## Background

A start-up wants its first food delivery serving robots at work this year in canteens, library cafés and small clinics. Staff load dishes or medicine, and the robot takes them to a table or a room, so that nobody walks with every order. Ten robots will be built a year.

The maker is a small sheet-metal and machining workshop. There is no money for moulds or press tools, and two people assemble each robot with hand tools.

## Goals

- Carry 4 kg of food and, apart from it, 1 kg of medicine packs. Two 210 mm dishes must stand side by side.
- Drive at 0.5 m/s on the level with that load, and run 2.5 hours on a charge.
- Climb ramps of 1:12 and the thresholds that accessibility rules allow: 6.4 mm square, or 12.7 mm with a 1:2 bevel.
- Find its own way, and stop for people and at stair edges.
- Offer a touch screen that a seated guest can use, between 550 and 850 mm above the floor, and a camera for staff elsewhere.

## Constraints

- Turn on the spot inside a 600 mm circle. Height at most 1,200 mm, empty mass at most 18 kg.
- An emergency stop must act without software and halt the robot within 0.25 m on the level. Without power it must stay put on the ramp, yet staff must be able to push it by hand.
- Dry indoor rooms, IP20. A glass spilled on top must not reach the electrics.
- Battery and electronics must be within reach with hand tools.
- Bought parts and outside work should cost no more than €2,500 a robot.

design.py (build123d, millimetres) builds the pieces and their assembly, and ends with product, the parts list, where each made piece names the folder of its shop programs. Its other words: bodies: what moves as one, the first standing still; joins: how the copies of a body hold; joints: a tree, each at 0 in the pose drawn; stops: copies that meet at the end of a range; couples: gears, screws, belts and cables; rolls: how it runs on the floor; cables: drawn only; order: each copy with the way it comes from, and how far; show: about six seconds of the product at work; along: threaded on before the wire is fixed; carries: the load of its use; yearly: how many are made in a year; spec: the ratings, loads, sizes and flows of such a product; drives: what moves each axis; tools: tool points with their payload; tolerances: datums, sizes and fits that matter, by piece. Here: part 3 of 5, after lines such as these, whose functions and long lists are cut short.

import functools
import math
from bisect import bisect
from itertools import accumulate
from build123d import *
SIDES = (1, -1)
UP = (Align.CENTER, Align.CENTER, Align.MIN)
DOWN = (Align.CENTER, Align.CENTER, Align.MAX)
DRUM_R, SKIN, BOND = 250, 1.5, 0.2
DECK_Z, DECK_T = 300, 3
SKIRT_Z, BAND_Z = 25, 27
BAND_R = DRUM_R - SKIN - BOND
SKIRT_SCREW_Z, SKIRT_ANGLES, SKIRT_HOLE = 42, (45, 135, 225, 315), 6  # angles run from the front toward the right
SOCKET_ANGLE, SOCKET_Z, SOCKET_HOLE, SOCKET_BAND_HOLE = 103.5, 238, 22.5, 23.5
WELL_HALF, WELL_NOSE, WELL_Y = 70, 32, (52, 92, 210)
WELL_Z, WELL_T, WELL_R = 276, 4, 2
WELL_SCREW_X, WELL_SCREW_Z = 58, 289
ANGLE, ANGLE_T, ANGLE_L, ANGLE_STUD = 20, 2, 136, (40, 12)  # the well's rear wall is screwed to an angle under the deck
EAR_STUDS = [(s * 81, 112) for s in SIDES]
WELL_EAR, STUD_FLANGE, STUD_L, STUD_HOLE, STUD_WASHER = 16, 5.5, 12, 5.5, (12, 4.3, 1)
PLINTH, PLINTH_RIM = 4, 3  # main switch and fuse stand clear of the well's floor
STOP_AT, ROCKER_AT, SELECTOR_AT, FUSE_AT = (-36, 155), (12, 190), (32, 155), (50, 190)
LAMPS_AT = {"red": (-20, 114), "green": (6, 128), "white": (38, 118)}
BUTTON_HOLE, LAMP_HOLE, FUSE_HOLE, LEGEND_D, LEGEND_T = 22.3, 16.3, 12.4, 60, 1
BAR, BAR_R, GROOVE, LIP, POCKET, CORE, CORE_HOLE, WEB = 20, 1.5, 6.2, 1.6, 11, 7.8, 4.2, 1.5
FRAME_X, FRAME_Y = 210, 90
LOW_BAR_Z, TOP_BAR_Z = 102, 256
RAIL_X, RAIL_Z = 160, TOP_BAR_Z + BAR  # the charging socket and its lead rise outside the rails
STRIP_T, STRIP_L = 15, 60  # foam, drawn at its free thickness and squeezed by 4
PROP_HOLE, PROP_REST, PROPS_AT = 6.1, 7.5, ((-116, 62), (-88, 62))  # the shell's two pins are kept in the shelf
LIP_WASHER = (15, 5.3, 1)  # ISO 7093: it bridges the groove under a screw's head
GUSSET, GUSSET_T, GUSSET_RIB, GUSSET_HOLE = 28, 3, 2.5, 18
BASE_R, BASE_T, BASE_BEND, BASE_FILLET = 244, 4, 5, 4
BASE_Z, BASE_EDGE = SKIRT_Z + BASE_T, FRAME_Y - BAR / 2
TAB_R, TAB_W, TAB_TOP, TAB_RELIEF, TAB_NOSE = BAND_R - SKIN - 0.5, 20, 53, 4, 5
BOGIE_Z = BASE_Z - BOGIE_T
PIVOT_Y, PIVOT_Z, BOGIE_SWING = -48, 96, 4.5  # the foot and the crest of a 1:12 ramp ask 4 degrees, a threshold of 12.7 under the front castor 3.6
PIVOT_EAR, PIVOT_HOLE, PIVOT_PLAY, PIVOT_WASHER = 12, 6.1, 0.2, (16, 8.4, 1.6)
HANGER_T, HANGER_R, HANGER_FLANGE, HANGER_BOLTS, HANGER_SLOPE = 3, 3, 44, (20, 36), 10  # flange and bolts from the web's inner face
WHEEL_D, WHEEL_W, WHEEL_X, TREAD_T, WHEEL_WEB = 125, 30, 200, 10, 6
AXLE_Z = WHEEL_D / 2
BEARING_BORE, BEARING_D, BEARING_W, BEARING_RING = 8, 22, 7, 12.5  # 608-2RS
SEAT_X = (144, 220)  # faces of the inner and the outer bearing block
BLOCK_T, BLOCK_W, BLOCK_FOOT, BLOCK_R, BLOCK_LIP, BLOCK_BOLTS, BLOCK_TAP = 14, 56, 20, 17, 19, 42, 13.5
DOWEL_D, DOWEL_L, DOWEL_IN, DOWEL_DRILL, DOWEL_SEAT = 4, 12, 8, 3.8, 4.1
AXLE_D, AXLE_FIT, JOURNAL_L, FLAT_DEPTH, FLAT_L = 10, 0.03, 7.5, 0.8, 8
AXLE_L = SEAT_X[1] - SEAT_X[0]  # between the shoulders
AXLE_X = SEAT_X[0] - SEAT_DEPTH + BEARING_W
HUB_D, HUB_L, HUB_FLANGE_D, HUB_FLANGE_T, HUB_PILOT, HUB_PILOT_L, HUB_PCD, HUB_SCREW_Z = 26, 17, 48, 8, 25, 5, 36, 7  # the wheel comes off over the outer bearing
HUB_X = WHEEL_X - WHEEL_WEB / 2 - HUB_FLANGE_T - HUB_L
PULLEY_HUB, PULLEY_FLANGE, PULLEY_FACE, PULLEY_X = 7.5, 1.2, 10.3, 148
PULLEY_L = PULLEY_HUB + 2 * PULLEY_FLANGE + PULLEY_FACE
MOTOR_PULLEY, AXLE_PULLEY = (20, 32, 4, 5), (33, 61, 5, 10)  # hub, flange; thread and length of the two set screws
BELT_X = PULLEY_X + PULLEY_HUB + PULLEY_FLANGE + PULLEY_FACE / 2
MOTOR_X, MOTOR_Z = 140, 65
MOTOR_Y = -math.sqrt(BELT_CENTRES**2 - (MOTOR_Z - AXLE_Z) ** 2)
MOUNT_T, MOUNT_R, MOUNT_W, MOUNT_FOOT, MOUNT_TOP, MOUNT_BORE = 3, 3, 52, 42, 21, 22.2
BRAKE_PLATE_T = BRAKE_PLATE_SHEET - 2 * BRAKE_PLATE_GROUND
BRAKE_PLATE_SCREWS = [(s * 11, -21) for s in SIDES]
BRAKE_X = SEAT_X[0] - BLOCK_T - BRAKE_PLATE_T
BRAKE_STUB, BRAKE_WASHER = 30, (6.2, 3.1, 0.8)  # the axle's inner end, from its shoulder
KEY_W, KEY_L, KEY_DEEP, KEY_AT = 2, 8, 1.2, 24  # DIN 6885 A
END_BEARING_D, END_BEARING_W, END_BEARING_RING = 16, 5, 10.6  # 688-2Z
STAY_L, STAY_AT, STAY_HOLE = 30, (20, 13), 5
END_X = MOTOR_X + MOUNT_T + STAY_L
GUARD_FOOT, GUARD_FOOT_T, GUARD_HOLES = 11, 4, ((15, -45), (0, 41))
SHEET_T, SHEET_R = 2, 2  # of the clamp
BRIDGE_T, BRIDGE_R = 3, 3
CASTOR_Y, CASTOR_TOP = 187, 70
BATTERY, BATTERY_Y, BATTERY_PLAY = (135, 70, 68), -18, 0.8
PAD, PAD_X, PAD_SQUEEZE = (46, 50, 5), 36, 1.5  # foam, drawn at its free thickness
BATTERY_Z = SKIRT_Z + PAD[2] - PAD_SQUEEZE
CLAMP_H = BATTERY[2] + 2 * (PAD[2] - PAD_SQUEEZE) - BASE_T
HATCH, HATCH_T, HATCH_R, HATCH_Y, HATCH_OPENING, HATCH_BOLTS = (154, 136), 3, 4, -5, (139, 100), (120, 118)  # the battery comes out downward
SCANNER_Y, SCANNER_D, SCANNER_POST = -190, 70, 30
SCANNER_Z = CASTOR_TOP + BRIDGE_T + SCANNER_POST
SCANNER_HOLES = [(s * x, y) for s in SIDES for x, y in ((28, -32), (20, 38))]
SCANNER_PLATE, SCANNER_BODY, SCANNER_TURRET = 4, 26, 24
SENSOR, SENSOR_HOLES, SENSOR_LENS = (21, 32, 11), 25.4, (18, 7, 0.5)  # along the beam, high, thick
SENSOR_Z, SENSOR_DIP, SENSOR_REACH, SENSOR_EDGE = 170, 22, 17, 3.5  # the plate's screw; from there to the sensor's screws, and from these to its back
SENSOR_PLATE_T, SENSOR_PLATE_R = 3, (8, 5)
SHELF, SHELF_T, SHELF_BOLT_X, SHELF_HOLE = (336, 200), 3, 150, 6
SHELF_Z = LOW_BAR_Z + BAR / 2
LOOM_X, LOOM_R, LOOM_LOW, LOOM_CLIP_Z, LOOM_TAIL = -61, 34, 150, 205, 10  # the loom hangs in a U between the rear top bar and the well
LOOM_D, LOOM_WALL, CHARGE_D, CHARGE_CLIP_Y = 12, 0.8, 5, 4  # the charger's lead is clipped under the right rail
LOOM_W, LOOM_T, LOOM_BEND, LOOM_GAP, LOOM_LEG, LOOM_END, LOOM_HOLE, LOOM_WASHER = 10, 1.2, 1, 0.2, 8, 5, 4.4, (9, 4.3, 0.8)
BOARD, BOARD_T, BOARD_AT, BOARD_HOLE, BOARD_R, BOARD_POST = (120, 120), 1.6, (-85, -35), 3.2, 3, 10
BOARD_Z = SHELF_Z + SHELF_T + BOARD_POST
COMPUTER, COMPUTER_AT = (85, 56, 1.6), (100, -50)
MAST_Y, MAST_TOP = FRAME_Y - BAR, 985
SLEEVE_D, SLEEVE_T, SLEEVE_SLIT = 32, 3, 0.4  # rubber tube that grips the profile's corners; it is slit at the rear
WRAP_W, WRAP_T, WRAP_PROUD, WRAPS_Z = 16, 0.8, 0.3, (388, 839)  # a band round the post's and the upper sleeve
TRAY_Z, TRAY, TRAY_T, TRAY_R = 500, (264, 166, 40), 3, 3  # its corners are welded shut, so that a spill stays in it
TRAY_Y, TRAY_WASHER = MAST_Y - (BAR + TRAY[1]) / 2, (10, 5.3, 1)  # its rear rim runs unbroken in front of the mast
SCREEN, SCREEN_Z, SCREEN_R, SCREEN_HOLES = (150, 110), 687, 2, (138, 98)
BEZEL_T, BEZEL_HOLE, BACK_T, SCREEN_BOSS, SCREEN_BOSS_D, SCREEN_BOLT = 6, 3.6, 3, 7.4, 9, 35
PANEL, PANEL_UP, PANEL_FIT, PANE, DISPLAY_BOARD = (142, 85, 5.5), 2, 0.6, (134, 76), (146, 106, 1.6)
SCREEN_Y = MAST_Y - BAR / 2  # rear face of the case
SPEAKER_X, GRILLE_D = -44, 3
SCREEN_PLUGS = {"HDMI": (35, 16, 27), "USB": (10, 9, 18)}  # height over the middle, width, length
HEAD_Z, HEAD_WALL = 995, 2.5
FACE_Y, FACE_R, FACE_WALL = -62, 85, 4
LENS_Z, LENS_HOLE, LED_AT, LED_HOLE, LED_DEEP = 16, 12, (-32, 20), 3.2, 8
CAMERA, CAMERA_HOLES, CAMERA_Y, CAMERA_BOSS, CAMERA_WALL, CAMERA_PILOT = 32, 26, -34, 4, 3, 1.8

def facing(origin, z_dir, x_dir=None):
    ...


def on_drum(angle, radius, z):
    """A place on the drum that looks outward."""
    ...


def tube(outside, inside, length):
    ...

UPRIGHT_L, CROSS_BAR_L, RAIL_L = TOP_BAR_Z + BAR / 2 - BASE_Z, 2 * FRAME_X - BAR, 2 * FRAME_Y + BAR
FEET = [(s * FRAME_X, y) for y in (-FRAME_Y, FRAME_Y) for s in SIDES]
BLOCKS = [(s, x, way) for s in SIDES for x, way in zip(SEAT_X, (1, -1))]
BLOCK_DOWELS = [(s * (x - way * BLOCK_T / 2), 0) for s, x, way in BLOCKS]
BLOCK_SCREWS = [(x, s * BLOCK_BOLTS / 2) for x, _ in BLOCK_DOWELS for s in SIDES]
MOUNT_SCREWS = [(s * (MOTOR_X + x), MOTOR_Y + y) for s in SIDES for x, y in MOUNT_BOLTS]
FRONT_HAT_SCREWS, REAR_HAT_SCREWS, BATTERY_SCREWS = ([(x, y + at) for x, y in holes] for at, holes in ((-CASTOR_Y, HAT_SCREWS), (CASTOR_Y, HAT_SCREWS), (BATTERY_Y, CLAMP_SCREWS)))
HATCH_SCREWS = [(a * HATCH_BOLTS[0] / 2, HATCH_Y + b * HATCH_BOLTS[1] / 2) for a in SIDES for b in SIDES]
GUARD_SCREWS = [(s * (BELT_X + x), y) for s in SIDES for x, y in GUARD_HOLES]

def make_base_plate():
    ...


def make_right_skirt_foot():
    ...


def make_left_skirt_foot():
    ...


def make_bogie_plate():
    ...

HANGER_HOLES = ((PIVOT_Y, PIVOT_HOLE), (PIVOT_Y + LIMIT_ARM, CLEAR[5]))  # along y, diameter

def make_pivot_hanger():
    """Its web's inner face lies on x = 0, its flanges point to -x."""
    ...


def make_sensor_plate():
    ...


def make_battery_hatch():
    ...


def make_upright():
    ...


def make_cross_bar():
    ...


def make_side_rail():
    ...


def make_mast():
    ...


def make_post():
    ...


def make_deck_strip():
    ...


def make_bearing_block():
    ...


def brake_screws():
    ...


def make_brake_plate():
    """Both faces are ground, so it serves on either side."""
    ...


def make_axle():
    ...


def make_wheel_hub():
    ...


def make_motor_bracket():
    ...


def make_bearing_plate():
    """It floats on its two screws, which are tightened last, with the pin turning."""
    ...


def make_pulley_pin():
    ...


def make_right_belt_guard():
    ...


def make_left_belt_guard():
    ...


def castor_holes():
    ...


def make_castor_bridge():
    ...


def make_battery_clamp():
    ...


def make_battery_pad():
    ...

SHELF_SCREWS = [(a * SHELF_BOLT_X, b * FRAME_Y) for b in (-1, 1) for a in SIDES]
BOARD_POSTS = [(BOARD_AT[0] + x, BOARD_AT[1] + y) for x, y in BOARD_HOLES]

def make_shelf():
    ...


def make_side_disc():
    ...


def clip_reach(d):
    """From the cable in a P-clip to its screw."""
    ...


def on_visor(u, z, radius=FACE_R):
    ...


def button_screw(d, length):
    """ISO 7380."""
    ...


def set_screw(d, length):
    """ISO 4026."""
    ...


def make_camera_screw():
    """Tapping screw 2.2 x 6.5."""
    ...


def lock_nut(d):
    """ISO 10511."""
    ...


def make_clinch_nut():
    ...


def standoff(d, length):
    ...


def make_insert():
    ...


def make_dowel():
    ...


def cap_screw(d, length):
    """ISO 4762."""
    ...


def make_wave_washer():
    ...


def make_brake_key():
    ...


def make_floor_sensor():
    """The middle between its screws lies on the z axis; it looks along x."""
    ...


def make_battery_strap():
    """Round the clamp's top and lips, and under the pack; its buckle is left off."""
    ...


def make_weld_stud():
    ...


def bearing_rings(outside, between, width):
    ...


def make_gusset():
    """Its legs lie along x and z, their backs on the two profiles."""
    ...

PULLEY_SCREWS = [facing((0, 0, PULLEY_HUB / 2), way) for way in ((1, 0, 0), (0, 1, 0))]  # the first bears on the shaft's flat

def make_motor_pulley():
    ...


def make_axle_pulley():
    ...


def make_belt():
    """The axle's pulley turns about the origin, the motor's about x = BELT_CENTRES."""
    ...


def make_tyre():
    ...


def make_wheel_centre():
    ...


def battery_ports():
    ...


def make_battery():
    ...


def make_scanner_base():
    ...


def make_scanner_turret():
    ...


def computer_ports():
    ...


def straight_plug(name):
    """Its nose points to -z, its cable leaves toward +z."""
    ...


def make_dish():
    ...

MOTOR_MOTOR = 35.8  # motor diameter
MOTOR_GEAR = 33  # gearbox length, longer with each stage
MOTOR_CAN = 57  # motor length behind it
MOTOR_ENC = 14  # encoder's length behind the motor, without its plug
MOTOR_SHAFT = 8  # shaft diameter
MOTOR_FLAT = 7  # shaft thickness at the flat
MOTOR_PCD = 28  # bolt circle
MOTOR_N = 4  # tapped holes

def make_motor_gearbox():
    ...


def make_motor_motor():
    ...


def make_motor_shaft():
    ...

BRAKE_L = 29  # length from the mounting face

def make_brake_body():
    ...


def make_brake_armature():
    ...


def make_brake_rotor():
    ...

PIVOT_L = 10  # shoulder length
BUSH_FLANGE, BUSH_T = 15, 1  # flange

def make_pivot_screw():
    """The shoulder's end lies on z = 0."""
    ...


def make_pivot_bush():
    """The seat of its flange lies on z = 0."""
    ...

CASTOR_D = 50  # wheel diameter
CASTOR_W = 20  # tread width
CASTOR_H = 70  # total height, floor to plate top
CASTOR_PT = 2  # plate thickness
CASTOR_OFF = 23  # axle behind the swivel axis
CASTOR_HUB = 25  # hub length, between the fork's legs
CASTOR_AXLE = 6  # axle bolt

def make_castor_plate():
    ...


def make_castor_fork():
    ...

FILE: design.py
def make_castor_wheel():
    with BuildPart() as wheel:
        with Locations(Location((-CASTOR_OFF, 0, CASTOR_D / 2 - CASTOR_H), (90, 0, 0))):
            Cylinder(CASTOR_D / 2, CASTOR_W)
        fillet(wheel.edges().filter_by(GeomType.CIRCLE), 0.16 * CASTOR_W)
        for side in (-1, 1):
            with Locations(Location((-CASTOR_OFF, side * CASTOR_W / 2, CASTOR_D / 2 - CASTOR_H), (90, 0, 0))):
                Cylinder(0.38 * CASTOR_D, 0.06 * CASTOR_W, mode=Mode.SUBTRACT)  # the rim lies in from the tread
                Cylinder(0.33 * CASTOR_D, 0.6 * CASTOR_W, mode=Mode.SUBTRACT)
        with Locations(Location((-CASTOR_OFF, 0, CASTOR_D / 2 - CASTOR_H), (90, 0, 0))):
            Cylinder(0.9 * CASTOR_AXLE + 2, CASTOR_HUB - 0.4)
            Cylinder(CASTOR_AXLE / 2 + 0.1, 2 * CASTOR_HUB, mode=Mode.SUBTRACT)
    return wheel.part


# Hammer nut

HAMMER_L = 10  # length of the hammer head, across the groove
HAMMER_W = 5.8  # width of the head, which passes the opening
HAMMER_B = 3.1  # thickness under the lips
HAMMER_BEVEL = 1  # bevel at the head's lower ends
HAMMER_RIB = 1.3  # height of the neck that stands in the opening


def slot_nut(d):
    with BuildPart() as nut:
        with BuildSketch(Plane.YZ):
            with BuildLine():
                Polyline((-HAMMER_L / 2, 0), (-HAMMER_L / 2, HAMMER_BEVEL - HAMMER_B), (HAMMER_BEVEL - HAMMER_L / 2, -HAMMER_B), (HAMMER_L / 2 - HAMMER_BEVEL, -HAMMER_B), (HAMMER_L / 2, HAMMER_BEVEL - HAMMER_B), (HAMMER_L / 2, 0), close=True)
            make_face()
        extrude(amount=HAMMER_W / 2, both=True)
        with BuildSketch() as plan:
            Rectangle(HAMMER_W, HAMMER_L)
            fillet([v for v in plan.vertices() if v.X * v.Y > 0], HAMMER_W * 0.45)  # two corners are round, so that it can turn one way
        extrude(amount=-HAMMER_B, mode=Mode.INTERSECT)
        with BuildSketch() as neck:
            Rectangle(HAMMER_W, HAMMER_W)
            fillet([v for v in neck.vertices() if v.X * v.Y > 0], HAMMER_W * 0.45)  # the neck's other corners stop it at a quarter turn
        extrude(amount=HAMMER_RIB)
        Cylinder(d / 2, 4 * HAMMER_B, mode=Mode.SUBTRACT)
    return nut.part


# Detent pin

PROP_D = 6  # pin diameter
PROP_GRIP = 40  # grip length, shoulder to ball
PROP_TIP = 7  # length past the grip
PROP_BALL = 2.5  # ball diameter
PROP_OUT = 0.55  # how far the ball stands out
PROP_SHOULDER = 10  # shoulder diameter
PROP_ST = 2  # shoulder thickness
PROP_TAB = 8  # height of the flattened end above the shoulder
PROP_TT = 3.5  # thickness of the flattened end
PROP_EYE = 2.5  # hole for the ring
PROP_WIRE = 1.5  # ring wire
PROP_RING = 25  # ring, outer diameter
PROP_EYE_Z = PROP_ST + PROP_TAB - PROP_EYE / 2 - 1.5


def make_shell_pin():
    with BuildPart() as pin:
        Cylinder(PROP_D / 2, PROP_ST + PROP_TAB, align=UP)
        fillet(pin.edges().sort_by(Axis.Z)[-1], 0.8)
        with Locations(*[(s * (PROP_TT / 2 + PROP_D), 0, PROP_ST) for s in SIDES]):  # flats at the end
            Box(2 * PROP_D, 2 * PROP_D, PROP_TAB, align=UP, mode=Mode.SUBTRACT)
        with Locations(Location((0, 0, PROP_EYE_Z), (0, 90, 0))):
            Cylinder(PROP_EYE / 2, 2 * PROP_D, mode=Mode.SUBTRACT)
        Cylinder(PROP_SHOULDER / 2, PROP_ST, align=UP)
        Cylinder(PROP_D / 2, PROP_GRIP + PROP_TIP, align=DOWN)
        chamfer(pin.edges().sort_by(Axis.Z)[0], 0.15 * PROP_D)
        with Locations((PROP_D / 2 + PROP_OUT - PROP_BALL / 2, 0, -PROP_GRIP - PROP_BALL / 2)):
            Sphere(PROP_BALL / 2)
    return pin.part


def make_shell_pin_ring():
    with BuildPart() as ring:
        with Locations(Location((0, 0, PROP_EYE_Z + (PROP_RING - PROP_WIRE) / 2), (90, 0, 0))):
            Torus((PROP_RING - PROP_WIRE) / 2, PROP_WIRE / 2)
    return ring.part


# Emergency stop button

STOP_D = 22  # threaded body in the hole
STOP_COLLAR = 29.5  # collar diameter
STOP_COLLAR_H = 11  # collar height
STOP_HEAD = 30  # mushroom head diameter
STOP_HEAD_H = 19  # head height
STOP_RISE = 39  # head's top above the panel, without a key
STOP_TRAVEL = 5  # travel to the latch
STOP_KEY_D = 0  # lock barrel in the head, 0 for twist release
STOP_PANEL = 2  # panel thickness that it is drawn for
STOP_MAX_PANEL = 5  # thickest panel
STOP_NUT = 29  # fixing ring diameter
STOP_NUT_H = 6  # fixing ring height
STOP_DEEP = 47  # depth behind the panel's front, without solder tabs
STOP_BLOCK_W = 10  # width of one contact block
STOP_BLOCK_L = 38  # length of the contact blocks
STOP_BLOCKS = 1  # contact blocks side by side
STOP_SCREW = 5.5  # head of a terminal screw, turned from behind (0: solder tabs)
STOP_TERM_W = 0  # solder tab's width (0: screw terminals)
STOP_TERM_T = 0  # solder tab's thickness
STOP_TERM_L = 0  # solder tab's length


def make_stop_body():
    with BuildPart() as body:
        Cylinder(STOP_COLLAR / 2, STOP_COLLAR_H, align=(Align.CENTER, Align.CENTER, Align.MIN))
        fillet(body.edges().group_by(Axis.Z)[-1], 1.2)
        Cylinder(STOP_D / 2, STOP_MAX_PANEL + STOP_NUT_H + 2, rotation=(180, 0, 0), align=(Align.CENTER, Align.CENTER, Align.MIN))
        with Locations((0, 0, STOP_COLLAR_H)):
            Cylinder(0.41 * STOP_D + 0.15, 2 * STOP_TRAVEL + 2, mode=Mode.SUBTRACT)  # the head's stem slides here
    return body.part


def make_stop_head():
    with BuildPart() as head:
        with Locations((0, 0, STOP_RISE - STOP_HEAD_H / 2)):
            Cylinder(STOP_HEAD / 2, STOP_HEAD_H)
        fillet(head.edges().group_by(Axis.Z)[-1], 0.5 * STOP_HEAD_H)
        fillet(head.edges().group_by(Axis.Z)[0], 1.5)
        with Locations((0, 0, STOP_COLLAR_H - 0.8)):
            Cylinder(0.41 * STOP_D, STOP_RISE - STOP_COLLAR_H - 2, align=(Align.CENTER, Align.CENTER, Align.MIN))
        if STOP_KEY_D:
            with Locations((0, 0, STOP_RISE - 1)):
                Cylinder(STOP_KEY_D / 2, 5, align=(Align.CENTER, Align.CENTER, Align.MIN))
            with Locations((0, 0, STOP_RISE + 4)):
                Box(2, 0.55 * STOP_KEY_D, 6, mode=Mode.SUBTRACT)  # keyway
        else:
            with BuildSketch(Plane.XY.offset(STOP_RISE)):  # arrows that show the way to turn
                for a in (0, 120, 240):
                    SlotArc(CenterArc((0, 0), 0.19 * STOP_HEAD, a, 60), 0.035 * STOP_HEAD)
                    with Locations(Location((0.19 * STOP_HEAD * math.cos(math.radians(a)), 0.19 * STOP_HEAD * math.sin(math.radians(a)), 0), (0, 0, a + 30))):
                        RegularPolygon(0.07 * STOP_HEAD, 3)
            extrude(amount=-0.7, mode=Mode.SUBTRACT)
    return head.part


def make_stop_nut():
    with BuildPart() as nut:
        with Locations((0, 0, -STOP_PANEL - STOP_NUT_H / 2)):
            Cylinder(STOP_NUT / 2, STOP_NUT_H)
            with PolarLocations(STOP_NUT / 2, 12):
                Cylinder(0.05 * STOP_NUT, STOP_NUT_H, mode=Mode.SUBTRACT)
            Cylinder(STOP_D / 2, STOP_NUT_H, mode=Mode.SUBTRACT)
    return nut.part


def make_stop_contacts():
    top = -STOP_MAX_PANEL - STOP_NUT_H - 2
    with BuildPart() as contacts:
        with Locations((0, 0, top - 3)):
            Box(STOP_COLLAR, STOP_COLLAR, 6)  # coupling on the body's end
        fillet(contacts.edges().filter_by(Axis.Z), 2)
        with Locations((0, 0, (top - 6 - STOP_DEEP) / 2)):
            with GridLocations(STOP_BLOCK_W, 0, STOP_BLOCKS, 1):
                Box(STOP_BLOCK_W - 0.3, STOP_BLOCK_L, STOP_DEEP + top - 6)
        if STOP_SCREW:
            with GridLocations(STOP_BLOCK_W, STOP_BLOCK_L, STOP_BLOCKS, 2):
                with Locations((0, 0, 8 - STOP_DEEP)):
                    Box(4.5, 12, 4.5, mode=Mode.SUBTRACT)  # the wire goes in at the block's end
            with GridLocations(STOP_BLOCK_W, STOP_BLOCK_L - 10, STOP_BLOCKS, 2):
                with Locations((0, 0, -STOP_DEEP)):
                    Cylinder(STOP_SCREW / 2 + 0.5, 6, mode=Mode.SUBTRACT)
                with Locations((0, 0, 2.2 - STOP_DEEP)):
                    Cylinder(STOP_SCREW / 2, 2.4)  # terminal screw, sunk
                with Locations((0, 0, 1 - STOP_DEEP)):
                    Box(STOP_SCREW, 1, 1.6, mode=Mode.SUBTRACT)
        else:
            with Locations((0, 0, -STOP_DEEP - STOP_TERM_L / 2)):
                with GridLocations(STOP_BLOCK_W, STOP_BLOCK_L - 1.6 * STOP_TERM_W, STOP_BLOCKS, 2):
                    Box(STOP_TERM_W, STOP_TERM_T, STOP_TERM_L)
    return contacts.part


# Selector switch

SELECTOR_REACH = 14  # handle's length from the axis to its pointer end
SELECTOR_BEZEL = 30  # bezel diameter
SELECTOR_RIM = 9  # bezel height above the panel
SELECTOR_FACE = 23  # diameter of the turning part in the bezel
SELECTOR_TALL = 25  # highest point above the panel
SELECTOR_THROW = 45  # from "park" in the middle to "push" on the left and "drive" on the right
SELECTOR_PANEL = 2  # panel thickness that the nut is drawn for
SELECTOR_BLOCKS = 2  # contact blocks: one in the middle, or two left and right of it
SELECTOR_DEPTH = 45  # depth behind the panel's front, without wires


def make_selector_head():
    with BuildPart() as head:
        with Locations((0, 0, SELECTOR_RIM / 2)):
            Cylinder(SELECTOR_BEZEL / 2, SELECTOR_RIM)
        chamfer(head.edges().group_by(Axis.Z)[-1], 1.5)
        with Locations((0, 0, -8)):
            Cylinder(11, 16)  # M22 barrel through the panel
        with Locations((0, 11.5, -0.4 * SELECTOR_PANEL)):
            Box(3, 2.4, 0.8 * SELECTOR_PANEL)  # lug that sits in the hole's notch
        with Locations((0, 0, SELECTOR_RIM / 2 + 1)):
            Cylinder(SELECTOR_FACE / 2 + 0.15, SELECTOR_RIM - 2, mode=Mode.SUBTRACT)  # pocket for the turning part
        with Locations((0, 0, -9)):
            Cylinder(8, 14, mode=Mode.SUBTRACT)
    return head.part


def make_selector_nut():
    with BuildPart() as nut:
        with Locations((0, 0, -SELECTOR_PANEL - 2.5)):
            Cylinder(14.3, 5)
            Cylinder(11, 5, mode=Mode.SUBTRACT)
            with PolarLocations(14.6, 12):
                Cylinder(1.2, 5, mode=Mode.SUBTRACT)  # grips for the ring spanner
    return nut.part


def make_selector_handle():
    with BuildPart() as handle:
        with Locations((0, 0, SELECTOR_RIM / 2 + 1.25)):
            Cylinder(SELECTOR_FACE / 2, SELECTOR_RIM - 1.5)
        with BuildSketch(Plane.XY.offset(SELECTOR_RIM + 0.3)):
            with Locations((0, (SELECTOR_REACH - 13) / 2)):
                RectangleRounded(8, SELECTOR_REACH + 13, 3.5)
        extrude(amount=SELECTOR_TALL - SELECTOR_RIM - 0.3, taper=3)
        fillet(handle.edges().group_by(Axis.Z)[-1], 0.8)
        with Locations((0, SELECTOR_REACH / 2 + 1, SELECTOR_TALL)):
            Box(1.6, SELECTOR_REACH - 5, 1, mode=Mode.SUBTRACT)  # white pointer line
    return handle.part


def make_selector_contacts():
    deep = SELECTOR_DEPTH - 20
    with BuildPart() as block:
        with Locations((0, 0, -16)):
            Box(30, 34, 8)  # carrier, clamped on the barrel
        with Locations((0, 0, -14)):
            Cylinder(11.05, 4, mode=Mode.SUBTRACT)
        with Locations((0, 0, -20 - deep / 2)):
            with GridLocations(20, 1, SELECTOR_BLOCKS, 1):  # three places, 10 apart; of two blocks the middle stays free
                Box(9.8, 40, deep)
        with Locations((0, 0, -SELECTOR_DEPTH)):
            with GridLocations(20, 30, SELECTOR_BLOCKS, 2):
                Cylinder(3.3, 8, mode=Mode.SUBTRACT)
        with Locations((0, 0, -SELECTOR_DEPTH + 3)):
            with GridLocations(20, 30, SELECTOR_BLOCKS, 2):
                Cylinder(2.9, 2)  # terminal screws
                with Locations((0, 0, -1)):
                    Box(5, 0.8, 1.2, mode=Mode.SUBTRACT)
        with Locations((0, 0, -SELECTOR_DEPTH + 8)):
            with GridLocations(20, 40, SELECTOR_BLOCKS, 2):
                Box(5, 8, 4, mode=Mode.SUBTRACT)  # wire entries
    return block.part


# Lit rocker switch

ROCKER_L = 31  # rim length, in front of the panel
ROCKER_W = 25  # rim width
ROCKER_RIM = 2.2  # rim thickness
ROCKER_CUT_L = 28.5  # cut-out length
ROCKER_CUT_W = 22  # cut-out width
ROCKER_PANEL_MIN = 0.8  # thinnest panel
ROCKER_PANEL_MAX = 3  # thickest panel
ROCKER_DEPTH = 17  # body depth behind the panel's front, without the tabs
ROCKER_TILT = 8  # tilt of the rocker to either side
ROCKER_TAB_W = 6.3  # width of the push-on tabs
ROCKER_TAB_L = 9  # length of the tabs
ROCKER_TABS = [[0, -5.5], [0, 5.5], [10, -5.5], [10, 5.5]]  # tabs' places, x and y


def make_rocker_housing():
    with BuildPart() as housing:
        with Locations((0, 0, ROCKER_RIM / 2)):
            Box(ROCKER_L, ROCKER_W, ROCKER_RIM)
        fillet(housing.edges().filter_by(Axis.Z), 1)
        chamfer(housing.faces().sort_by(Axis.Z)[-1].edges(), 0.5)
        with Locations((0, 0, -ROCKER_DEPTH / 2)):
            Box(ROCKER_CUT_L - 0.3, ROCKER_CUT_W - 0.3, ROCKER_DEPTH)
        with BuildSketch(Plane.XZ):  # snap wedges at both ends; their slopes take every panel thickness
            end = ROCKER_CUT_L / 2
            Polygon((end - 0.2, -ROCKER_PANEL_MIN), (end + 0.1, -ROCKER_PANEL_MIN), (end + 0.6, -ROCKER_PANEL_MAX), (end - 0.2, -ROCKER_DEPTH * 0.65), align=None)
            mirror(about=Plane.YZ)
        extrude(amount=ROCKER_CUT_W * 0.22, both=True)
        with Locations((0, 0, -2.5 - ROCKER_L / 10)):  # well for the rocker
            Box(ROCKER_CUT_L - 2.3, ROCKER_CUT_W - 1.7, ROCKER_L, align=(Align.CENTER, Align.CENTER, Align.MIN), mode=Mode.SUBTRACT)
        with Locations(Location((0, 0, ROCKER_RIM / 2), (90, 0, 0))):
            Cylinder(0.65, ROCKER_CUT_W - 0.8, mode=Mode.SUBTRACT)  # the rocker's pivots snap in here
        with Locations(*[(x, y, -ROCKER_DEPTH - ROCKER_TAB_L / 2) for x, y in ROCKER_TABS]):
            Box(0.8, ROCKER_TAB_W, ROCKER_TAB_L)
        with Locations(*[Location((x, y, -ROCKER_DEPTH - ROCKER_TAB_L * 0.6), (0, 90, 0)) for x, y in ROCKER_TABS]):
            Cylinder(ROCKER_TAB_W / 7, 2, mode=Mode.SUBTRACT)
    return housing.part


def make_rocker_rocker():
    r, slope = ROCKER_CUT_L / 2 - 1.3, math.tan(math.radians(ROCKER_TILT))
    top = ROCKER_RIM / 2 + 0.3  # height of the V's bottom above the pivot
    with BuildPart() as level:
        with BuildSketch(Plane.XZ):
            Circle(r)
            Polygon((0, top), (r, top + r * slope), (r, -2), (-r, -2), (-r, top + r * slope), align=None, mode=Mode.INTERSECT)
        extrude(amount=ROCKER_CUT_W / 2 - 1, both=True)
        with Locations(Location((0, 0, 0), (90, 0, 0))):
            Cylinder(0.6, ROCKER_CUT_W - 0.9)
        with BuildSketch(Plane(Location((0.55 * r, 0, top + 0.55 * r * slope), (0, -ROCKER_TILT, 0)))):
            Rectangle(r * 0.4, 0.6)  # I: on
        extrude(amount=-0.2, mode=Mode.SUBTRACT)
        with BuildSketch(Plane(Location((-0.55 * r, 0, top + 0.55 * r * slope), (0, ROCKER_TILT, 0)))):
            Circle(r * 0.2)  # O: off
            Circle(r * 0.2 - 0.5, mode=Mode.SUBTRACT)
        extrude(amount=-0.2, mode=Mode.SUBTRACT)
    with BuildPart() as rocker:
        with Locations(Location((0, 0, ROCKER_RIM / 2), (0, -ROCKER_TILT, 0))):
            add(level.part)
    return rocker.part


# Signal lamp

LAMP_D = 16  # body's thread
LAMP_HEAD = 20  # collar diameter
LAMP_FRONT = 9  # height in front of the panel
LAMP_DEPTH = 36  # depth behind the panel's front face
LAMP_NUT = 20  # nut diameter
LAMP_NUTH = 4  # nut thickness
LAMP_PANEL = 2  # panel thickness that the nut is drawn for
LAMP_SCREW = 4.6  # terminal screw's head


def make_lamp():
    terminals = [(s * (LAMP_D / 4 + 0.5), 0, 9 - LAMP_DEPTH) for s in SIDES]
    with BuildPart() as lamp:
        Cylinder(LAMP_HEAD / 2 - 1, LAMP_FRONT, align=UP)
        fillet(lamp.edges().group_by(Axis.Z)[-1], 0.3 * LAMP_FRONT)
        Cylinder(LAMP_HEAD / 2, 0.25 * LAMP_FRONT, align=UP)
        Cylinder(LAMP_D / 2, LAMP_DEPTH, align=DOWN)
        with Locations(*[(s * (LAMP_D / 2 + 1), 0, -LAMP_DEPTH) for s in SIDES]):  # a bay for each terminal, with a wall between
            Box(LAMP_D, 0.62 * LAMP_D, 9, align=UP, mode=Mode.SUBTRACT)
        with Locations(*terminals):
            Cylinder(LAMP_SCREW / 2, 4, align=DOWN)
    return lamp.part


def make_lamp_nut():
    with BuildPart() as nut:
        with Locations((0, 0, -LAMP_PANEL)):
            Cylinder(LAMP_NUT / 2, LAMP_NUTH, align=(Align.CENTER, Align.CENTER, Align.MAX))
            Cylinder(LAMP_D / 2 + 0.05, LAMP_NUTH, align=(Align.CENTER, Align.CENTER, Align.MAX), mode=Mode.SUBTRACT)
        with Locations((0, 0, -LAMP_PANEL - LAMP_NUTH / 2)):
            with PolarLocations(LAMP_NUT / 2 + 0.5, 12):  # finger grips
                Cylinder(1.5, LAMP_NUTH, mode=Mode.SUBTRACT)
    return nut.part


# Loudspeaker

SPEAKER_D = 36  # outside diameter
SPEAKER_H = 5.5  # depth over all
SPEAKER_RIM = 2.4  # width of the gasket on the rim
SPEAKER_RIM_H = 0.7  # gasket thickness
SPEAKER_TRAY = 3  # basket depth, rim to floor
SPEAKER_FLOOR = 29  # diameter of the basket's floor
SPEAKER_CUP = 16  # magnet cup diameter
SPEAKER_VENT = 3  # vents in the floor


def make_speaker_basket():
    a, b, g = SPEAKER_D / 2 - SPEAKER_RIM - 0.8, SPEAKER_FLOOR / 2, -SPEAKER_RIM_H
    with BuildPart() as basket:
        with BuildSketch(Plane.XZ):  # 0.5 mm sheet, pressed to a tray with a flat rim
            with BuildLine():
                Polyline((0, -SPEAKER_TRAY), (b, -SPEAKER_TRAY), (a, g), (SPEAKER_D / 2, g), (SPEAKER_D / 2, g - 0.5), (a + 0.5, g - 0.5), (b + 0.4, -SPEAKER_TRAY - 0.5), (0, -SPEAKER_TRAY - 0.5), close=True)
            make_face()
        revolve(axis=Axis.Z)
        with PolarLocations((SPEAKER_CUP + SPEAKER_FLOOR) / 4, 6):
            Cylinder(SPEAKER_VENT / 2, 100, mode=Mode.SUBTRACT)
        with Locations((0, 0, -SPEAKER_H)):
            Cylinder(SPEAKER_CUP / 2, SPEAKER_H - SPEAKER_TRAY, align=(Align.CENTER, Align.CENTER, Align.MIN))  # the magnet in its cup
        fillet(basket.edges().group_by(Axis.Z)[0], 0.5)
    return basket.part


def make_speaker_cone():
    a, g, c = SPEAKER_D / 2 - SPEAKER_RIM, -SPEAKER_RIM_H, SPEAKER_CUP * 0.36
    roll, low = 0.07 * SPEAKER_D, -SPEAKER_TRAY + 0.6
    with BuildPart() as cone:
        with BuildSketch(Plane.XZ):  # rim, roll, cone and dome: one curve drawn twice, 0.25 mm apart
            with BuildLine():
                for up in (0, 0.25):
                    Line((a - 0.02, g + up), (a - 0.8, g + up))
                    ThreePointArc((a - 0.8, g + up), (a - 0.8 - roll / 2, g + up + 0.1 * roll), (a - 0.8 - roll, g + up))
                    Line((a - 0.8 - roll, g + up), (c, low + up))
                    ThreePointArc((c, low + up), (c / 2, low + up + 0.19 * c), (0, low + up + 0.25 * c))
                Line((a - 0.02, g), (a - 0.02, g + 0.25))
                Line((0, low + 0.25 * c), (0, low + 0.25 * c + 0.25))
            make_face()
        revolve(axis=Axis.Z)
    return cone.part


def make_speaker_gasket():
    with BuildPart() as gasket:
        Cylinder(SPEAKER_D / 2, SPEAKER_RIM_H, align=(Align.CENTER, Align.CENTER, Align.MAX))
        Cylinder(SPEAKER_D / 2 - SPEAKER_RIM, SPEAKER_RIM_H, align=(Align.CENTER, Align.CENTER, Align.MAX), mode=Mode.SUBTRACT)
    return gasket.part


def make_speaker_terminals():
    wide = (SPEAKER_FLOOR - SPEAKER_CUP) / 2 - 0.6
    with BuildPart() as terminals:
        with Locations((0, -(SPEAKER_FLOOR + SPEAKER_CUP) / 4, -SPEAKER_TRAY - 0.5)):
            Box(SPEAKER_CUP * 0.38, wide, 0.6, align=(Align.CENTER, Align.CENTER, Align.MAX))
        with Locations((-SPEAKER_CUP * 0.1, -(SPEAKER_FLOOR + SPEAKER_CUP) / 4, -SPEAKER_TRAY - 1.1), (SPEAKER_CUP * 0.1, -(SPEAKER_FLOOR + SPEAKER_CUP) / 4, -SPEAKER_TRAY - 1.1)):
            Cylinder(min(wide, SPEAKER_CUP * 0.2) * 0.4, 0.2, align=(Align.CENTER, Align.CENTER, Align.MAX))  # solder
    return terminals.part


# Where the copies stand

X, Y, Z = Vector(1, 0, 0), Vector(0, 1, 0), Vector(0, 0, 1)
FLIP = Rot(180, 0, 0)


def at(places, z, turn=Location()):
    return [Pos(x, y, z) * turn for x, y in places]


def outward(side, x, y, z):
    """On a drive's axis: local z points out to that side, local x up."""
    return facing((side * x, y, z), side * X, Z)


def axle_at(x):
    return [outward(s, x, 0, AXLE_Z) for s in SIDES]


def motor_at(x):
    return [outward(s, x, MOTOR_Y, MOTOR_Z) for s in SIDES]


INNER = FRAME_X - BAR / 2
CORNERS = [  # each gusset: its corner and the ways of its two legs
    *[(Vector(s * INNER, y, LOW_BAR_Z + BAR / 2), -s * X, Z) for y in (-FRAME_Y, FRAME_Y) for s in SIDES],
    *[(Vector(s * INNER, y, TOP_BAR_Z - BAR / 2), -s * X, -Z) for y in (-FRAME_Y, FRAME_Y) for s in SIDES],
    *[(Vector(s * BAR / 2, -FRAME_Y, TOP_BAR_Z + BAR / 2), s * X, Z) for s in SIDES],
]

TRAY_CORNER = (Vector(0, MAST_Y - BAR / 2, TRAY_Z), -Y, -Z)
BAR_SEATS = [facing(corner + GUSSET_HOLE * a, b, a) for corner, a, b in CORNERS]  # on the face of the profile, local x along its groove
UPRIGHT_SEATS = [facing(corner + GUSSET_HOLE * b, a, b) for corner, a, b in (*CORNERS, TRAY_CORNER)]
SHELF_SEATS = at(SHELF_SCREWS, SHELF_Z)
MAST_SEATS = [facing((0, FRAME_Y - BAR / 2, z), -Y, X) for z in (LOW_BAR_Z, TOP_BAR_Z)]
SCREEN_AT = facing((0, SCREEN_Y, SCREEN_Z), -Y, X)
SCREEN_SEATS = [facing((0, SCREEN_Y, SCREEN_Z + s * SCREEN_BOLT), -Y, Z) for s in SIDES]
RAIL_SEATS = at([(s * RAIL_X, y) for y in (-FRAME_Y, FRAME_Y) for s in SIDES], TOP_BAR_Z + BAR / 2)
RAIL_TOPS, MAST_FRONTS = ([p * Pos(0, 0, BAR) for p in seats] for seats in (RAIL_SEATS, MAST_SEATS))
SUNK, RAISED, WASHED = Pos(0, 0, -LIP), Pos(0, 0, GUSSET_T), Pos(0, 0, LIP_WASHER[2])
BLOCKS_AT = [facing((s * x, 0, AXLE_Z), s * way * X, s * way * Y) for s, x, way in BLOCKS]
MOUNTS_AT = [Pos(s * MOTOR_X, MOTOR_Y, BASE_Z) * Rot(0, 0, 90 - 90 * s) for s in SIDES]
END_PLATES_AT = [facing((s * END_X, MOTOR_Y, MOTOR_Z), s * X, Y) for s in SIDES]
STAYS_AT = [outward(s, MOTOR_X + MOUNT_T, MOTOR_Y - STAY_AT[0], MOTOR_Z + k * STAY_AT[1]) for s in SIDES for k in SIDES]
STAY_ENDS = [p * end for p in STAYS_AT for end in (Pos(0, 0, -MOUNT_T) * FLIP, Pos(0, 0, STAY_L + END_BEARING_W))]
CASTORS_AT = [Pos(0, s * CASTOR_Y, CASTOR_TOP) * Rot(0, 0, -90) for s in (-1, 1)]
CASTOR_BOLTS = [(x, y + s * CASTOR_Y) for s in (-1, 1) for x, y in castor_holes()]
HANGER_X = SEAT_X[0] - BLOCK_T + BUSH_T + PIVOT_PLAY
HANGER_SEATS = [facing((s * (HANGER_X - x), b * BASE_EDGE, LOW_BAR_Z), -b * Y, X) for b in (-1, 1) for s in SIDES for x in HANGER_BOLTS]
PIVOTS_AT, LIMITS_AT = ([outward(s, HANGER_X, y, PIVOT_Z) for s in SIDES] for y, _ in HANGER_HOLES)
BRAKES_AT = [facing((s * BRAKE_X, 0, AXLE_Z), -s * X, -s * Y) for s in SIDES]
BRAKE_SEATS = [p * Pos(x, y, BRAKE_L) for p in BRAKES_AT for x, y in brake_screws()]
SENSOR_SEATS = [facing((s * INNER, b * FRAME_Y, SENSOR_Z), -s * X, Z) for b in (-1, 1) for s in SIDES]
SENSOR_PLATES_AT = [facing((s * INNER, b * FRAME_Y, SENSOR_Z), -s * X, (b * Y).rotate(Axis.X, -b * SENSOR_DIP)) for b in (-1, 1) for s in SIDES]
SENSORS_AT = [p * Pos(SENSOR_REACH, 0, SENSOR_PLATE_T) for p in SENSOR_PLATES_AT]
BEARINGS_AT = [outward(s, x, 0, AXLE_Z) for s in SIDES for x in (AXLE_X - BEARING_W, AXLE_X + AXLE_L)]
PROP_PLACES = at(PROPS_AT, SHELF_Z + SHELF_T)
SCANNER_POSTS = [(x, y + SCANNER_Y) for x, y in SCANNER_HOLES]
SHELF_TOP, CASTOR_DECK, DECK_LOW = SHELF_Z + SHELF_T, CASTOR_TOP + BRIDGE_T, DECK_Z - DECK_T
STOP_PLACE, SELECTOR_PLACE, ROCKER_PLACE, FUSE_PLACE = Pos(*STOP_AT, WELL_Z + LEGEND_T), Pos(*SELECTOR_AT, WELL_Z), *at((ROCKER_AT, FUSE_AT), WELL_Z + PLINTH)
ANGLE_Y = WELL_Y[2] + WELL_T
ANGLE_STUDS = [(s * ANGLE_STUD[0], ANGLE_Y + ANGLE_STUD[1]) for s in SIDES]
STUD_SEATS = at(EAR_STUDS, DECK_LOW - WELL_T, FLIP) + at(ANGLE_STUDS, DECK_LOW - ANGLE_T, FLIP)
WELL_SCREWS = [facing((s * WELL_SCREW_X, WELL_Y[2], WELL_SCREW_Z), -Y, X) for s in SIDES]
LAMP_PLACES = at(LAMPS_AT.values(), WELL_Z)
SOCKET_PLACE = on_drum(SOCKET_ANGLE, DRUM_R, SOCKET_Z)
SOCKET_NUT_R = math.sqrt((BAND_R - SKIN) ** 2 - 15**2)
DISPLAY_Z = BACK_T + SCREEN_BOSS + DISPLAY_BOARD[2]
SCREEN_CORNERS = [SCREEN_AT * Pos(a * SCREEN_HOLES[0] / 2, b * SCREEN_HOLES[1] / 2) for a in SIDES for b in SIDES]
PLUG_PLACES = {name: SCREEN_AT * Pos(DISPLAY_BOARD[0] / 2, high, DISPLAY_Z - DISPLAY_BOARD[2] - 3) for name, (high, _, _) in SCREEN_PLUGS.items()}
SPEAKER_PLACE = SCREEN_AT * Pos(SPEAKER_X, 0, BACK_T) * FLIP
PORTS = {name: [Pos(*COMPUTER_AT, BOARD_Z) * p for p in places] for name, places in computer_ports().items()}
PORTS["motor"] = [facing((s * (MOTOR_X - MOTOR_GEAR - MOTOR_CAN - MOTOR_ENC - 4.5), MOTOR_Y, MOTOR_Z + 0.2 * MOTOR_MOTOR), -s * X, Y) for s in SIDES]
PORTS.update({name: [Pos(0, BATTERY_Y, BATTERY_Z) * place] for name, place in battery_ports().items()})
LOOM_CLIPS_AT = [facing((LOOM_X, FRAME_Y, TOP_BAR_Z - BAR / 2), -Z, X), facing((LOOM_X, WELL_Y[2], LOOM_CLIP_Z), -Y, X)]
CHARGE_CLIP_AT = facing((RAIL_X, CHARGE_CLIP_Y, RAIL_Z - BAR / 2), -Z, -Y)
CLIP_SEATS = [p * Pos(clip_reach(d), 0) for p, d in ((LOOM_CLIPS_AT[0], LOOM_D), (CHARGE_CLIP_AT, CHARGE_D), (LOOM_CLIPS_AT[1], LOOM_D))]  # top bar, rail, well
CLIPPED, CLIP_WASHED = Pos(0, 0, 2 * LOOM_T + LOOM_GAP), Pos(0, 0, LOOM_WASHER[2])
HEAD_AT = Pos(0, MAST_Y, HEAD_Z)
CAMERA_PLACE = HEAD_AT * facing((0, CAMERA_Y, LENS_Z), -Y, X)
LED_PLACE = HEAD_AT * on_visor(*LED_AT, FACE_R - LED_DEEP)

if __name__ == "__main__":
    upright, cross_bar, side_rail, deck_strip, gusset, hammer_nut = make_upright(), make_cross_bar(), make_side_rail(), make_deck_strip(), make_gusset(), slot_nut(5)
    block, axle, hub, motor_bracket, bearing_plate, pulley_pin = make_bearing_block(), make_axle(), make_wheel_hub(), make_motor_bracket(), make_bearing_plate(), make_pulley_pin()
    (inner_ring, outer_ring), (end_inner_ring, end_outer_ring) = bearing_rings(BEARING_D, BEARING_RING, BEARING_W), bearing_rings(END_BEARING_D, END_BEARING_RING, END_BEARING_W)
    dowel, clinch_nut, lip_washer, loom_washer = make_dowel(), make_clinch_nut(), tube(*LIP_WASHER), tube(*LOOM_WASHER)
    tyre, wheel_centre, axle_pulley, motor_pulley, belt = make_tyre(), make_wheel_centre(), make_axle_pulley(), make_motor_pulley(), make_belt()
    gearbox, motor, motor_shaft = make_motor_gearbox(), make_motor_motor(), make_motor_shaft()
    castor_plate, castor_fork, castor_wheel = make_castor_plate(), make_castor_fork(), make_castor_wheel()
    castor_bridge, hanger, pivot_screw, pivot_bush, pivot_washer = make_castor_bridge(), make_pivot_hanger(), make_pivot_screw(), make_pivot_bush(), tube(*PIVOT_WASHER)
    brake_plate, brake_body, brake_armature, brake_rotor, brake_key, brake_washer = make_brake_plate(), make_brake_body(), make_brake_armature(), make_brake_rotor(), make_brake_key(), tube(*BRAKE_WASHER)
    sensor_plate, floor_sensor, clip_nut, tray_washer = make_sensor_plate(), make_floor_sensor(), slot_nut(4), tube(*TRAY_WASHER)
    wave_washer, stud_washer, shell_pin, pin_ring = make_wave_washer(), tube(*STUD_WASHER), make_shell_pin(), make_shell_pin_ring()
    sleeve_band = tube(SLEEVE_D + 2 * WRAP_PROUD, SLEEVE_D + 2 * (WRAP_PROUD - WRAP_T), WRAP_W)
    battery_pad, side_disc, stud, insert, camera_screw, dish = make_battery_pad(), make_side_disc(), make_weld_stud(), make_insert(), make_camera_screw(), make_dish()
    lamp, lamp_nut = make_lamp(), make_lamp_nut()
    assembly = Compound(children=[
        Pos(0, 0, SKIRT_Z) * make_base_plate(),  # Base plate-1
        Pos(0, 0, SKIRT_Z) * make_right_skirt_foot(),  # Right skirt foot-1
        Pos(0, 0, SKIRT_Z) * make_left_skirt_foot(),  # Left skirt foot-1
        *[on_drum(a, TAB_R - BASE_T, SKIRT_SCREW_Z) * FLIP * clinch_nut for a in SKIRT_ANGLES],  # Tab nut
        *[p * clinch_nut for p in at(HATCH_SCREWS, BASE_Z)],  # Hatch nut
        *[p * upright for p in at(FEET, BASE_Z, Rot(0, 0, 90))],  # Upright
        *[facing((-INNER, y, z), X, Y) * cross_bar for z in (LOW_BAR_Z, TOP_BAR_Z) for y in (-FRAME_Y, FRAME_Y)],  # Cross bar
        *[Pos(s * RAIL_X, RAIL_L / 2, RAIL_Z) * Rot(90, 0, 0) * side_rail for s in SIDES],  # Side rail
        *[Pos(s * RAIL_X, 0, (RAIL_Z + BAR / 2 + DECK_LOW - STRIP_T) / 2) * deck_strip for s in SIDES],  # Deck strip
        Pos(0, MAST_Y, BASE_Z) * make_mast(),  # Mast-1
        Pos(0, -FRAME_Y, TOP_BAR_Z + BAR / 2) * make_post(),  # Post-1
        *[facing(corner, b, a) * gusset for corner, a, b in (*CORNERS, TRAY_CORNER)],  # Gusset
        *[p * SUNK * hammer_nut for p in BAR_SEATS],  # Bar nut
        *[p * RAISED * button_screw(5, 8) for p in BAR_SEATS],  # Bar screw
        *[p * SUNK * hammer_nut for p in UPRIGHT_SEATS],  # Upright nut
        *[p * RAISED * button_screw(5, 8) for p in UPRIGHT_SEATS],  # Upright screw
        *[p * SUNK * hammer_nut for p in MAST_SEATS],  # Mast nut
        *[p * lip_washer for p in MAST_FRONTS],  # Mast washer
        *[p * WASHED * button_screw(5, 25) for p in MAST_FRONTS],  # Mast screw
        *[p * button_screw(5, 16) for p in at([*FEET, (0, MAST_Y)], SKIRT_Z, FLIP)],  # Foot screw
        *[p * SUNK * hammer_nut for p in RAIL_SEATS],  # Rail nut
        *[p * lip_washer for p in RAIL_TOPS],  # Rail washer
        *[p * WASHED * button_screw(5, 25) for p in RAIL_TOPS],  # Rail screw
        *[Pos(s * HANGER_X, 0, LOW_BAR_Z) * Rot(0, 0, 90 - 90 * s) * hanger for s in SIDES],  # Pivot hanger
        *[p * SUNK * hammer_nut for p in HANGER_SEATS],  # Hanger nut
        *[p * Pos(0, 0, HANGER_T) * button_screw(5, 8) for p in HANGER_SEATS],  # Hanger screw
        *[p * FLIP * pivot_screw for p in PIVOTS_AT],  # Pivot screw
        *[p * Pos(0, 0, -PIVOT_L) * pivot_washer for p in PIVOTS_AT],  # Pivot washer
        *[p * Pos(0, 0, -PIVOT_PLAY - BUSH_T) * pivot_bush for p in PIVOTS_AT],  # Pivot bush
        *[p * Pos(0, 0, HANGER_T) * lock_nut(6) for p in PIVOTS_AT],  # Pivot nut
        *[p * FLIP * cap_screw(5, 10) for p in LIMITS_AT],  # Limit screw
        *[p * Pos(0, 0, HANGER_T) * lock_nut(5) for p in LIMITS_AT],  # Limit nut
        Pos(0, 0, BOGIE_Z) * make_bogie_plate(),  # Bogie plate-1
        *[p * block for p in BLOCKS_AT],  # Bearing block
        *[p * dowel for p in at(BLOCK_DOWELS, BASE_Z + DOWEL_IN - DOWEL_L)],  # Dowel
        *[p * button_screw(5, 16) for p in at(BLOCK_SCREWS, BOGIE_Z, FLIP)],  # Block screw
        *[p * outer_ring for p in BEARINGS_AT],  # Bearing outer ring
        *[p * inner_ring for p in BEARINGS_AT],  # Bearing inner ring
        *[p * wave_washer for p in axle_at(AXLE_X + AXLE_L + BEARING_W)],  # Wave washer
        *[p * axle for p in axle_at(AXLE_X)],  # Axle
        *[facing((s * (BRAKE_X + BRAKE_PLATE_T / 2), 0, AXLE_Z), X, Y) * brake_plate for s in SIDES],  # Brake plate
        *[outward(s, SEAT_X[0], y, AXLE_Z + z) * button_screw(5, 20) for s in SIDES for y, z in BRAKE_PLATE_SCREWS],  # Brake plate screw
        *[Pos(s * (AXLE_X - KEY_AT), 0, AXLE_Z + BEARING_BORE / 2 - KEY_DEEP) * brake_key for s in SIDES],  # Brake key
        *[p * brake_rotor for p in BRAKES_AT],  # Brake rotor
        *[p * brake_armature for p in BRAKES_AT],  # Brake armature
        *[p * brake_body for p in BRAKES_AT],  # Brake body
        *[p * brake_washer for p in BRAKE_SEATS],  # Brake washer
        *[p * Pos(0, 0, BRAKE_WASHER[2]) * cap_screw(3, 35) for p in BRAKE_SEATS],  # Brake screw
        *[p * hub for p in axle_at(HUB_X)],  # Wheel hub
        *[p * facing((AXLE_D / 2 - FLAT_DEPTH + 8, 0, HUB_SCREW_Z), X) * set_screw(5, 8) for p in axle_at(HUB_X)],  # Hub set screw
        *[p * wheel_centre for p in axle_at(WHEEL_X)],  # Wheel centre
        *[p * tyre for p in axle_at(WHEEL_X)],  # Tyre
        *[p * q * button_screw(4, 12) for p in axle_at(WHEEL_X + WHEEL_WEB / 2) for q in PolarLocations(HUB_PCD / 2, 4, 45)],  # Wheel screw
        *[p * axle_pulley for p in axle_at(PULLEY_X)],  # Axle pulley
        *[p * q * Pos(0, 0, tip + AXLE_PULLEY[3]) * set_screw(*AXLE_PULLEY[2:]) for p in axle_at(PULLEY_X) for q, tip in zip(PULLEY_SCREWS, (AXLE_D / 2 - FLAT_DEPTH, (AXLE_D - AXLE_FIT) / 2))],  # Axle pulley set screw
        *[facing((s * BELT_X, 0, AXLE_Z), X, (0, MOTOR_Y, MOTOR_Z - AXLE_Z)) * belt for s in SIDES],  # Belt
        *[p * motor_bracket for p in MOUNTS_AT],  # Motor bracket
        *[p * clinch_nut for p in at(MOUNT_SCREWS, BASE_Z + MOUNT_T)],  # Mount nut
        *[p * button_screw(5, 12) for p in at(MOUNT_SCREWS, BOGIE_Z, FLIP)],  # Mount screw
        *[p * Rot(0, 0, 90) * gearbox for p in motor_at(MOTOR_X)],  # Gearbox
        *[p * Rot(0, 0, 90) * motor for p in motor_at(MOTOR_X)],  # Motor
        *[p * motor_shaft for p in motor_at(MOTOR_X)],  # Motor shaft
        *[p * q * button_screw(3, 8) for p in motor_at(MOTOR_X + MOUNT_T) for q in PolarLocations(MOTOR_PCD / 2, MOTOR_N, 45)],  # Motor screw
        *[p * motor_pulley for p in motor_at(PULLEY_X)],  # Motor pulley
        *[p * q * Pos(0, 0, tip + MOTOR_PULLEY[3]) * set_screw(*MOTOR_PULLEY[2:]) for p in motor_at(PULLEY_X) for q, tip in zip(PULLEY_SCREWS, (MOTOR_FLAT - MOTOR_SHAFT / 2, MOTOR_SHAFT / 2))],  # Motor pulley set screw
        *[p * pulley_pin for p in motor_at(PULLEY_X + PULLEY_L)],  # Pulley pin
        *[p * end_inner_ring for p in END_PLATES_AT],  # Pulley bearing inner ring
        *[p * end_outer_ring for p in END_PLATES_AT],  # Pulley bearing outer ring
        *[p * bearing_plate for p in END_PLATES_AT],  # Bearing plate
        *[p * standoff(4, STAY_L) for p in STAYS_AT],  # Plate standoff
        *[p * button_screw(4, 12) for p in STAY_ENDS],  # Plate screw
        Pos(BELT_X, 0, BASE_Z) * make_right_belt_guard(),  # Right belt guard-1
        Pos(-BELT_X, 0, BASE_Z) * make_left_belt_guard(),  # Left belt guard-1
        *[p * button_screw(4, 8) for p in at(GUARD_SCREWS, BASE_Z + GUARD_FOOT_T)],  # Guard screw
        *[Rot(0, 0, turn) * Pos(0, -CASTOR_Y, BASE_Z) * castor_bridge for turn in (0, 180)],  # Castor bridge
        Pos(0, BATTERY_Y, BASE_Z) * make_battery_clamp(),  # Battery clamp-1
        *[p * clinch_nut for p in at(FRONT_HAT_SCREWS + REAR_HAT_SCREWS, BASE_Z + BRIDGE_T) + at(BATTERY_SCREWS, BASE_Z + SHEET_T)],  # Bracket nut
        *[p * button_screw(5, 12) for p in at(FRONT_HAT_SCREWS, BOGIE_Z, FLIP) + at(REAR_HAT_SCREWS + BATTERY_SCREWS, SKIRT_Z, FLIP)],  # Bracket screw
        *[p * castor_plate for p in CASTORS_AT],  # Castor plate
        *[p * castor_fork for p in CASTORS_AT],  # Castor fork
        *[p * castor_wheel for p in CASTORS_AT],  # Castor wheel
        *[p * clinch_nut for p in at(CASTOR_BOLTS, CASTOR_DECK)],  # Castor nut
        *[p * button_screw(5, 8) for p in at(CASTOR_BOLTS, CASTOR_TOP - CASTOR_PT, FLIP)],  # Castor screw
        Pos(0, BATTERY_Y, BATTERY_Z) * make_battery(),  # Battery-1
        *[Pos(s * PAD_X, BATTERY_Y, z) * battery_pad for z in (BASE_Z + CLAMP_H, SKIRT_Z + PAD[2]) for s in SIDES],  # Battery pad
        Pos(0, BATTERY_Y, BATTERY_Z) * make_battery_strap(),  # Battery strap-1
        PORTS["fuse"][0] * straight_plug("fuse"),  # Battery fuse-1
        PORTS["power"][0] * straight_plug("power"),  # Battery plug-1
        PORTS["charge"][0] * straight_plug("charge"),  # Charge plug-1
        Pos(0, HATCH_Y, SKIRT_Z - HATCH_T) * make_battery_hatch(),  # Battery hatch-1
        *[p * button_screw(5, 10) for p in at(HATCH_SCREWS, SKIRT_Z - HATCH_T, FLIP)],  # Hatch screw
        *[p * standoff(3, SCANNER_POST) for p in at(SCANNER_POSTS, CASTOR_DECK)],  # Scanner standoff
        *[p * button_screw(3, 8) for p in at(SCANNER_POSTS, CASTOR_TOP, FLIP) + at(SCANNER_POSTS, SCANNER_Z + SCANNER_PLATE)],  # Scanner screw
        Pos(0, SCANNER_Y, SCANNER_Z) * make_scanner_base(),  # Laser scanner base-1
        Pos(0, SCANNER_Y, SCANNER_Z + SCANNER_BODY) * make_scanner_turret(),  # Laser scanner turret-1
        *[p * sensor_plate for p in SENSOR_PLATES_AT],  # Sensor plate
        *[p * SUNK * hammer_nut for p in SENSOR_SEATS],  # Sensor plate nut
        *[p * Pos(0, 0, SENSOR_PLATE_T) * button_screw(5, 8) for p in SENSOR_SEATS],  # Sensor plate screw
        *[p * floor_sensor for p in SENSORS_AT],  # Floor sensor
        *[p * Pos(0, s * SENSOR_HOLES / 2, SENSOR[2]) * button_screw(3, 14) for p in SENSORS_AT for s in SIDES],  # Sensor screw
        Pos(0, 0, SHELF_Z) * make_shelf(),  # Shelf-1
        *[p * SUNK * hammer_nut for p in SHELF_SEATS],  # Shelf nut
        *[p * Pos(0, 0, SHELF_T) * button_screw(5, 8) for p in SHELF_SEATS],  # Shelf screw
        *[p * shell_pin for p in PROP_PLACES],  # Shell pin
        *[p * Pos(0, 0, PROP_EYE_Z) * Rot(-90, 0, 0) * Pos(0, 0, -PROP_EYE_Z) * pin_ring for p in PROP_PLACES],  # Shell pin ring
        *[p * standoff(3, BOARD_POST) for p in at(BOARD_POSTS, SHELF_TOP)],  # Board standoff
        *[p * button_screw(3, 6) for p in at(BOARD_POSTS, SHELF_Z, FLIP) + at(BOARD_POSTS, BOARD_Z + BOARD_T)],  # Board screw
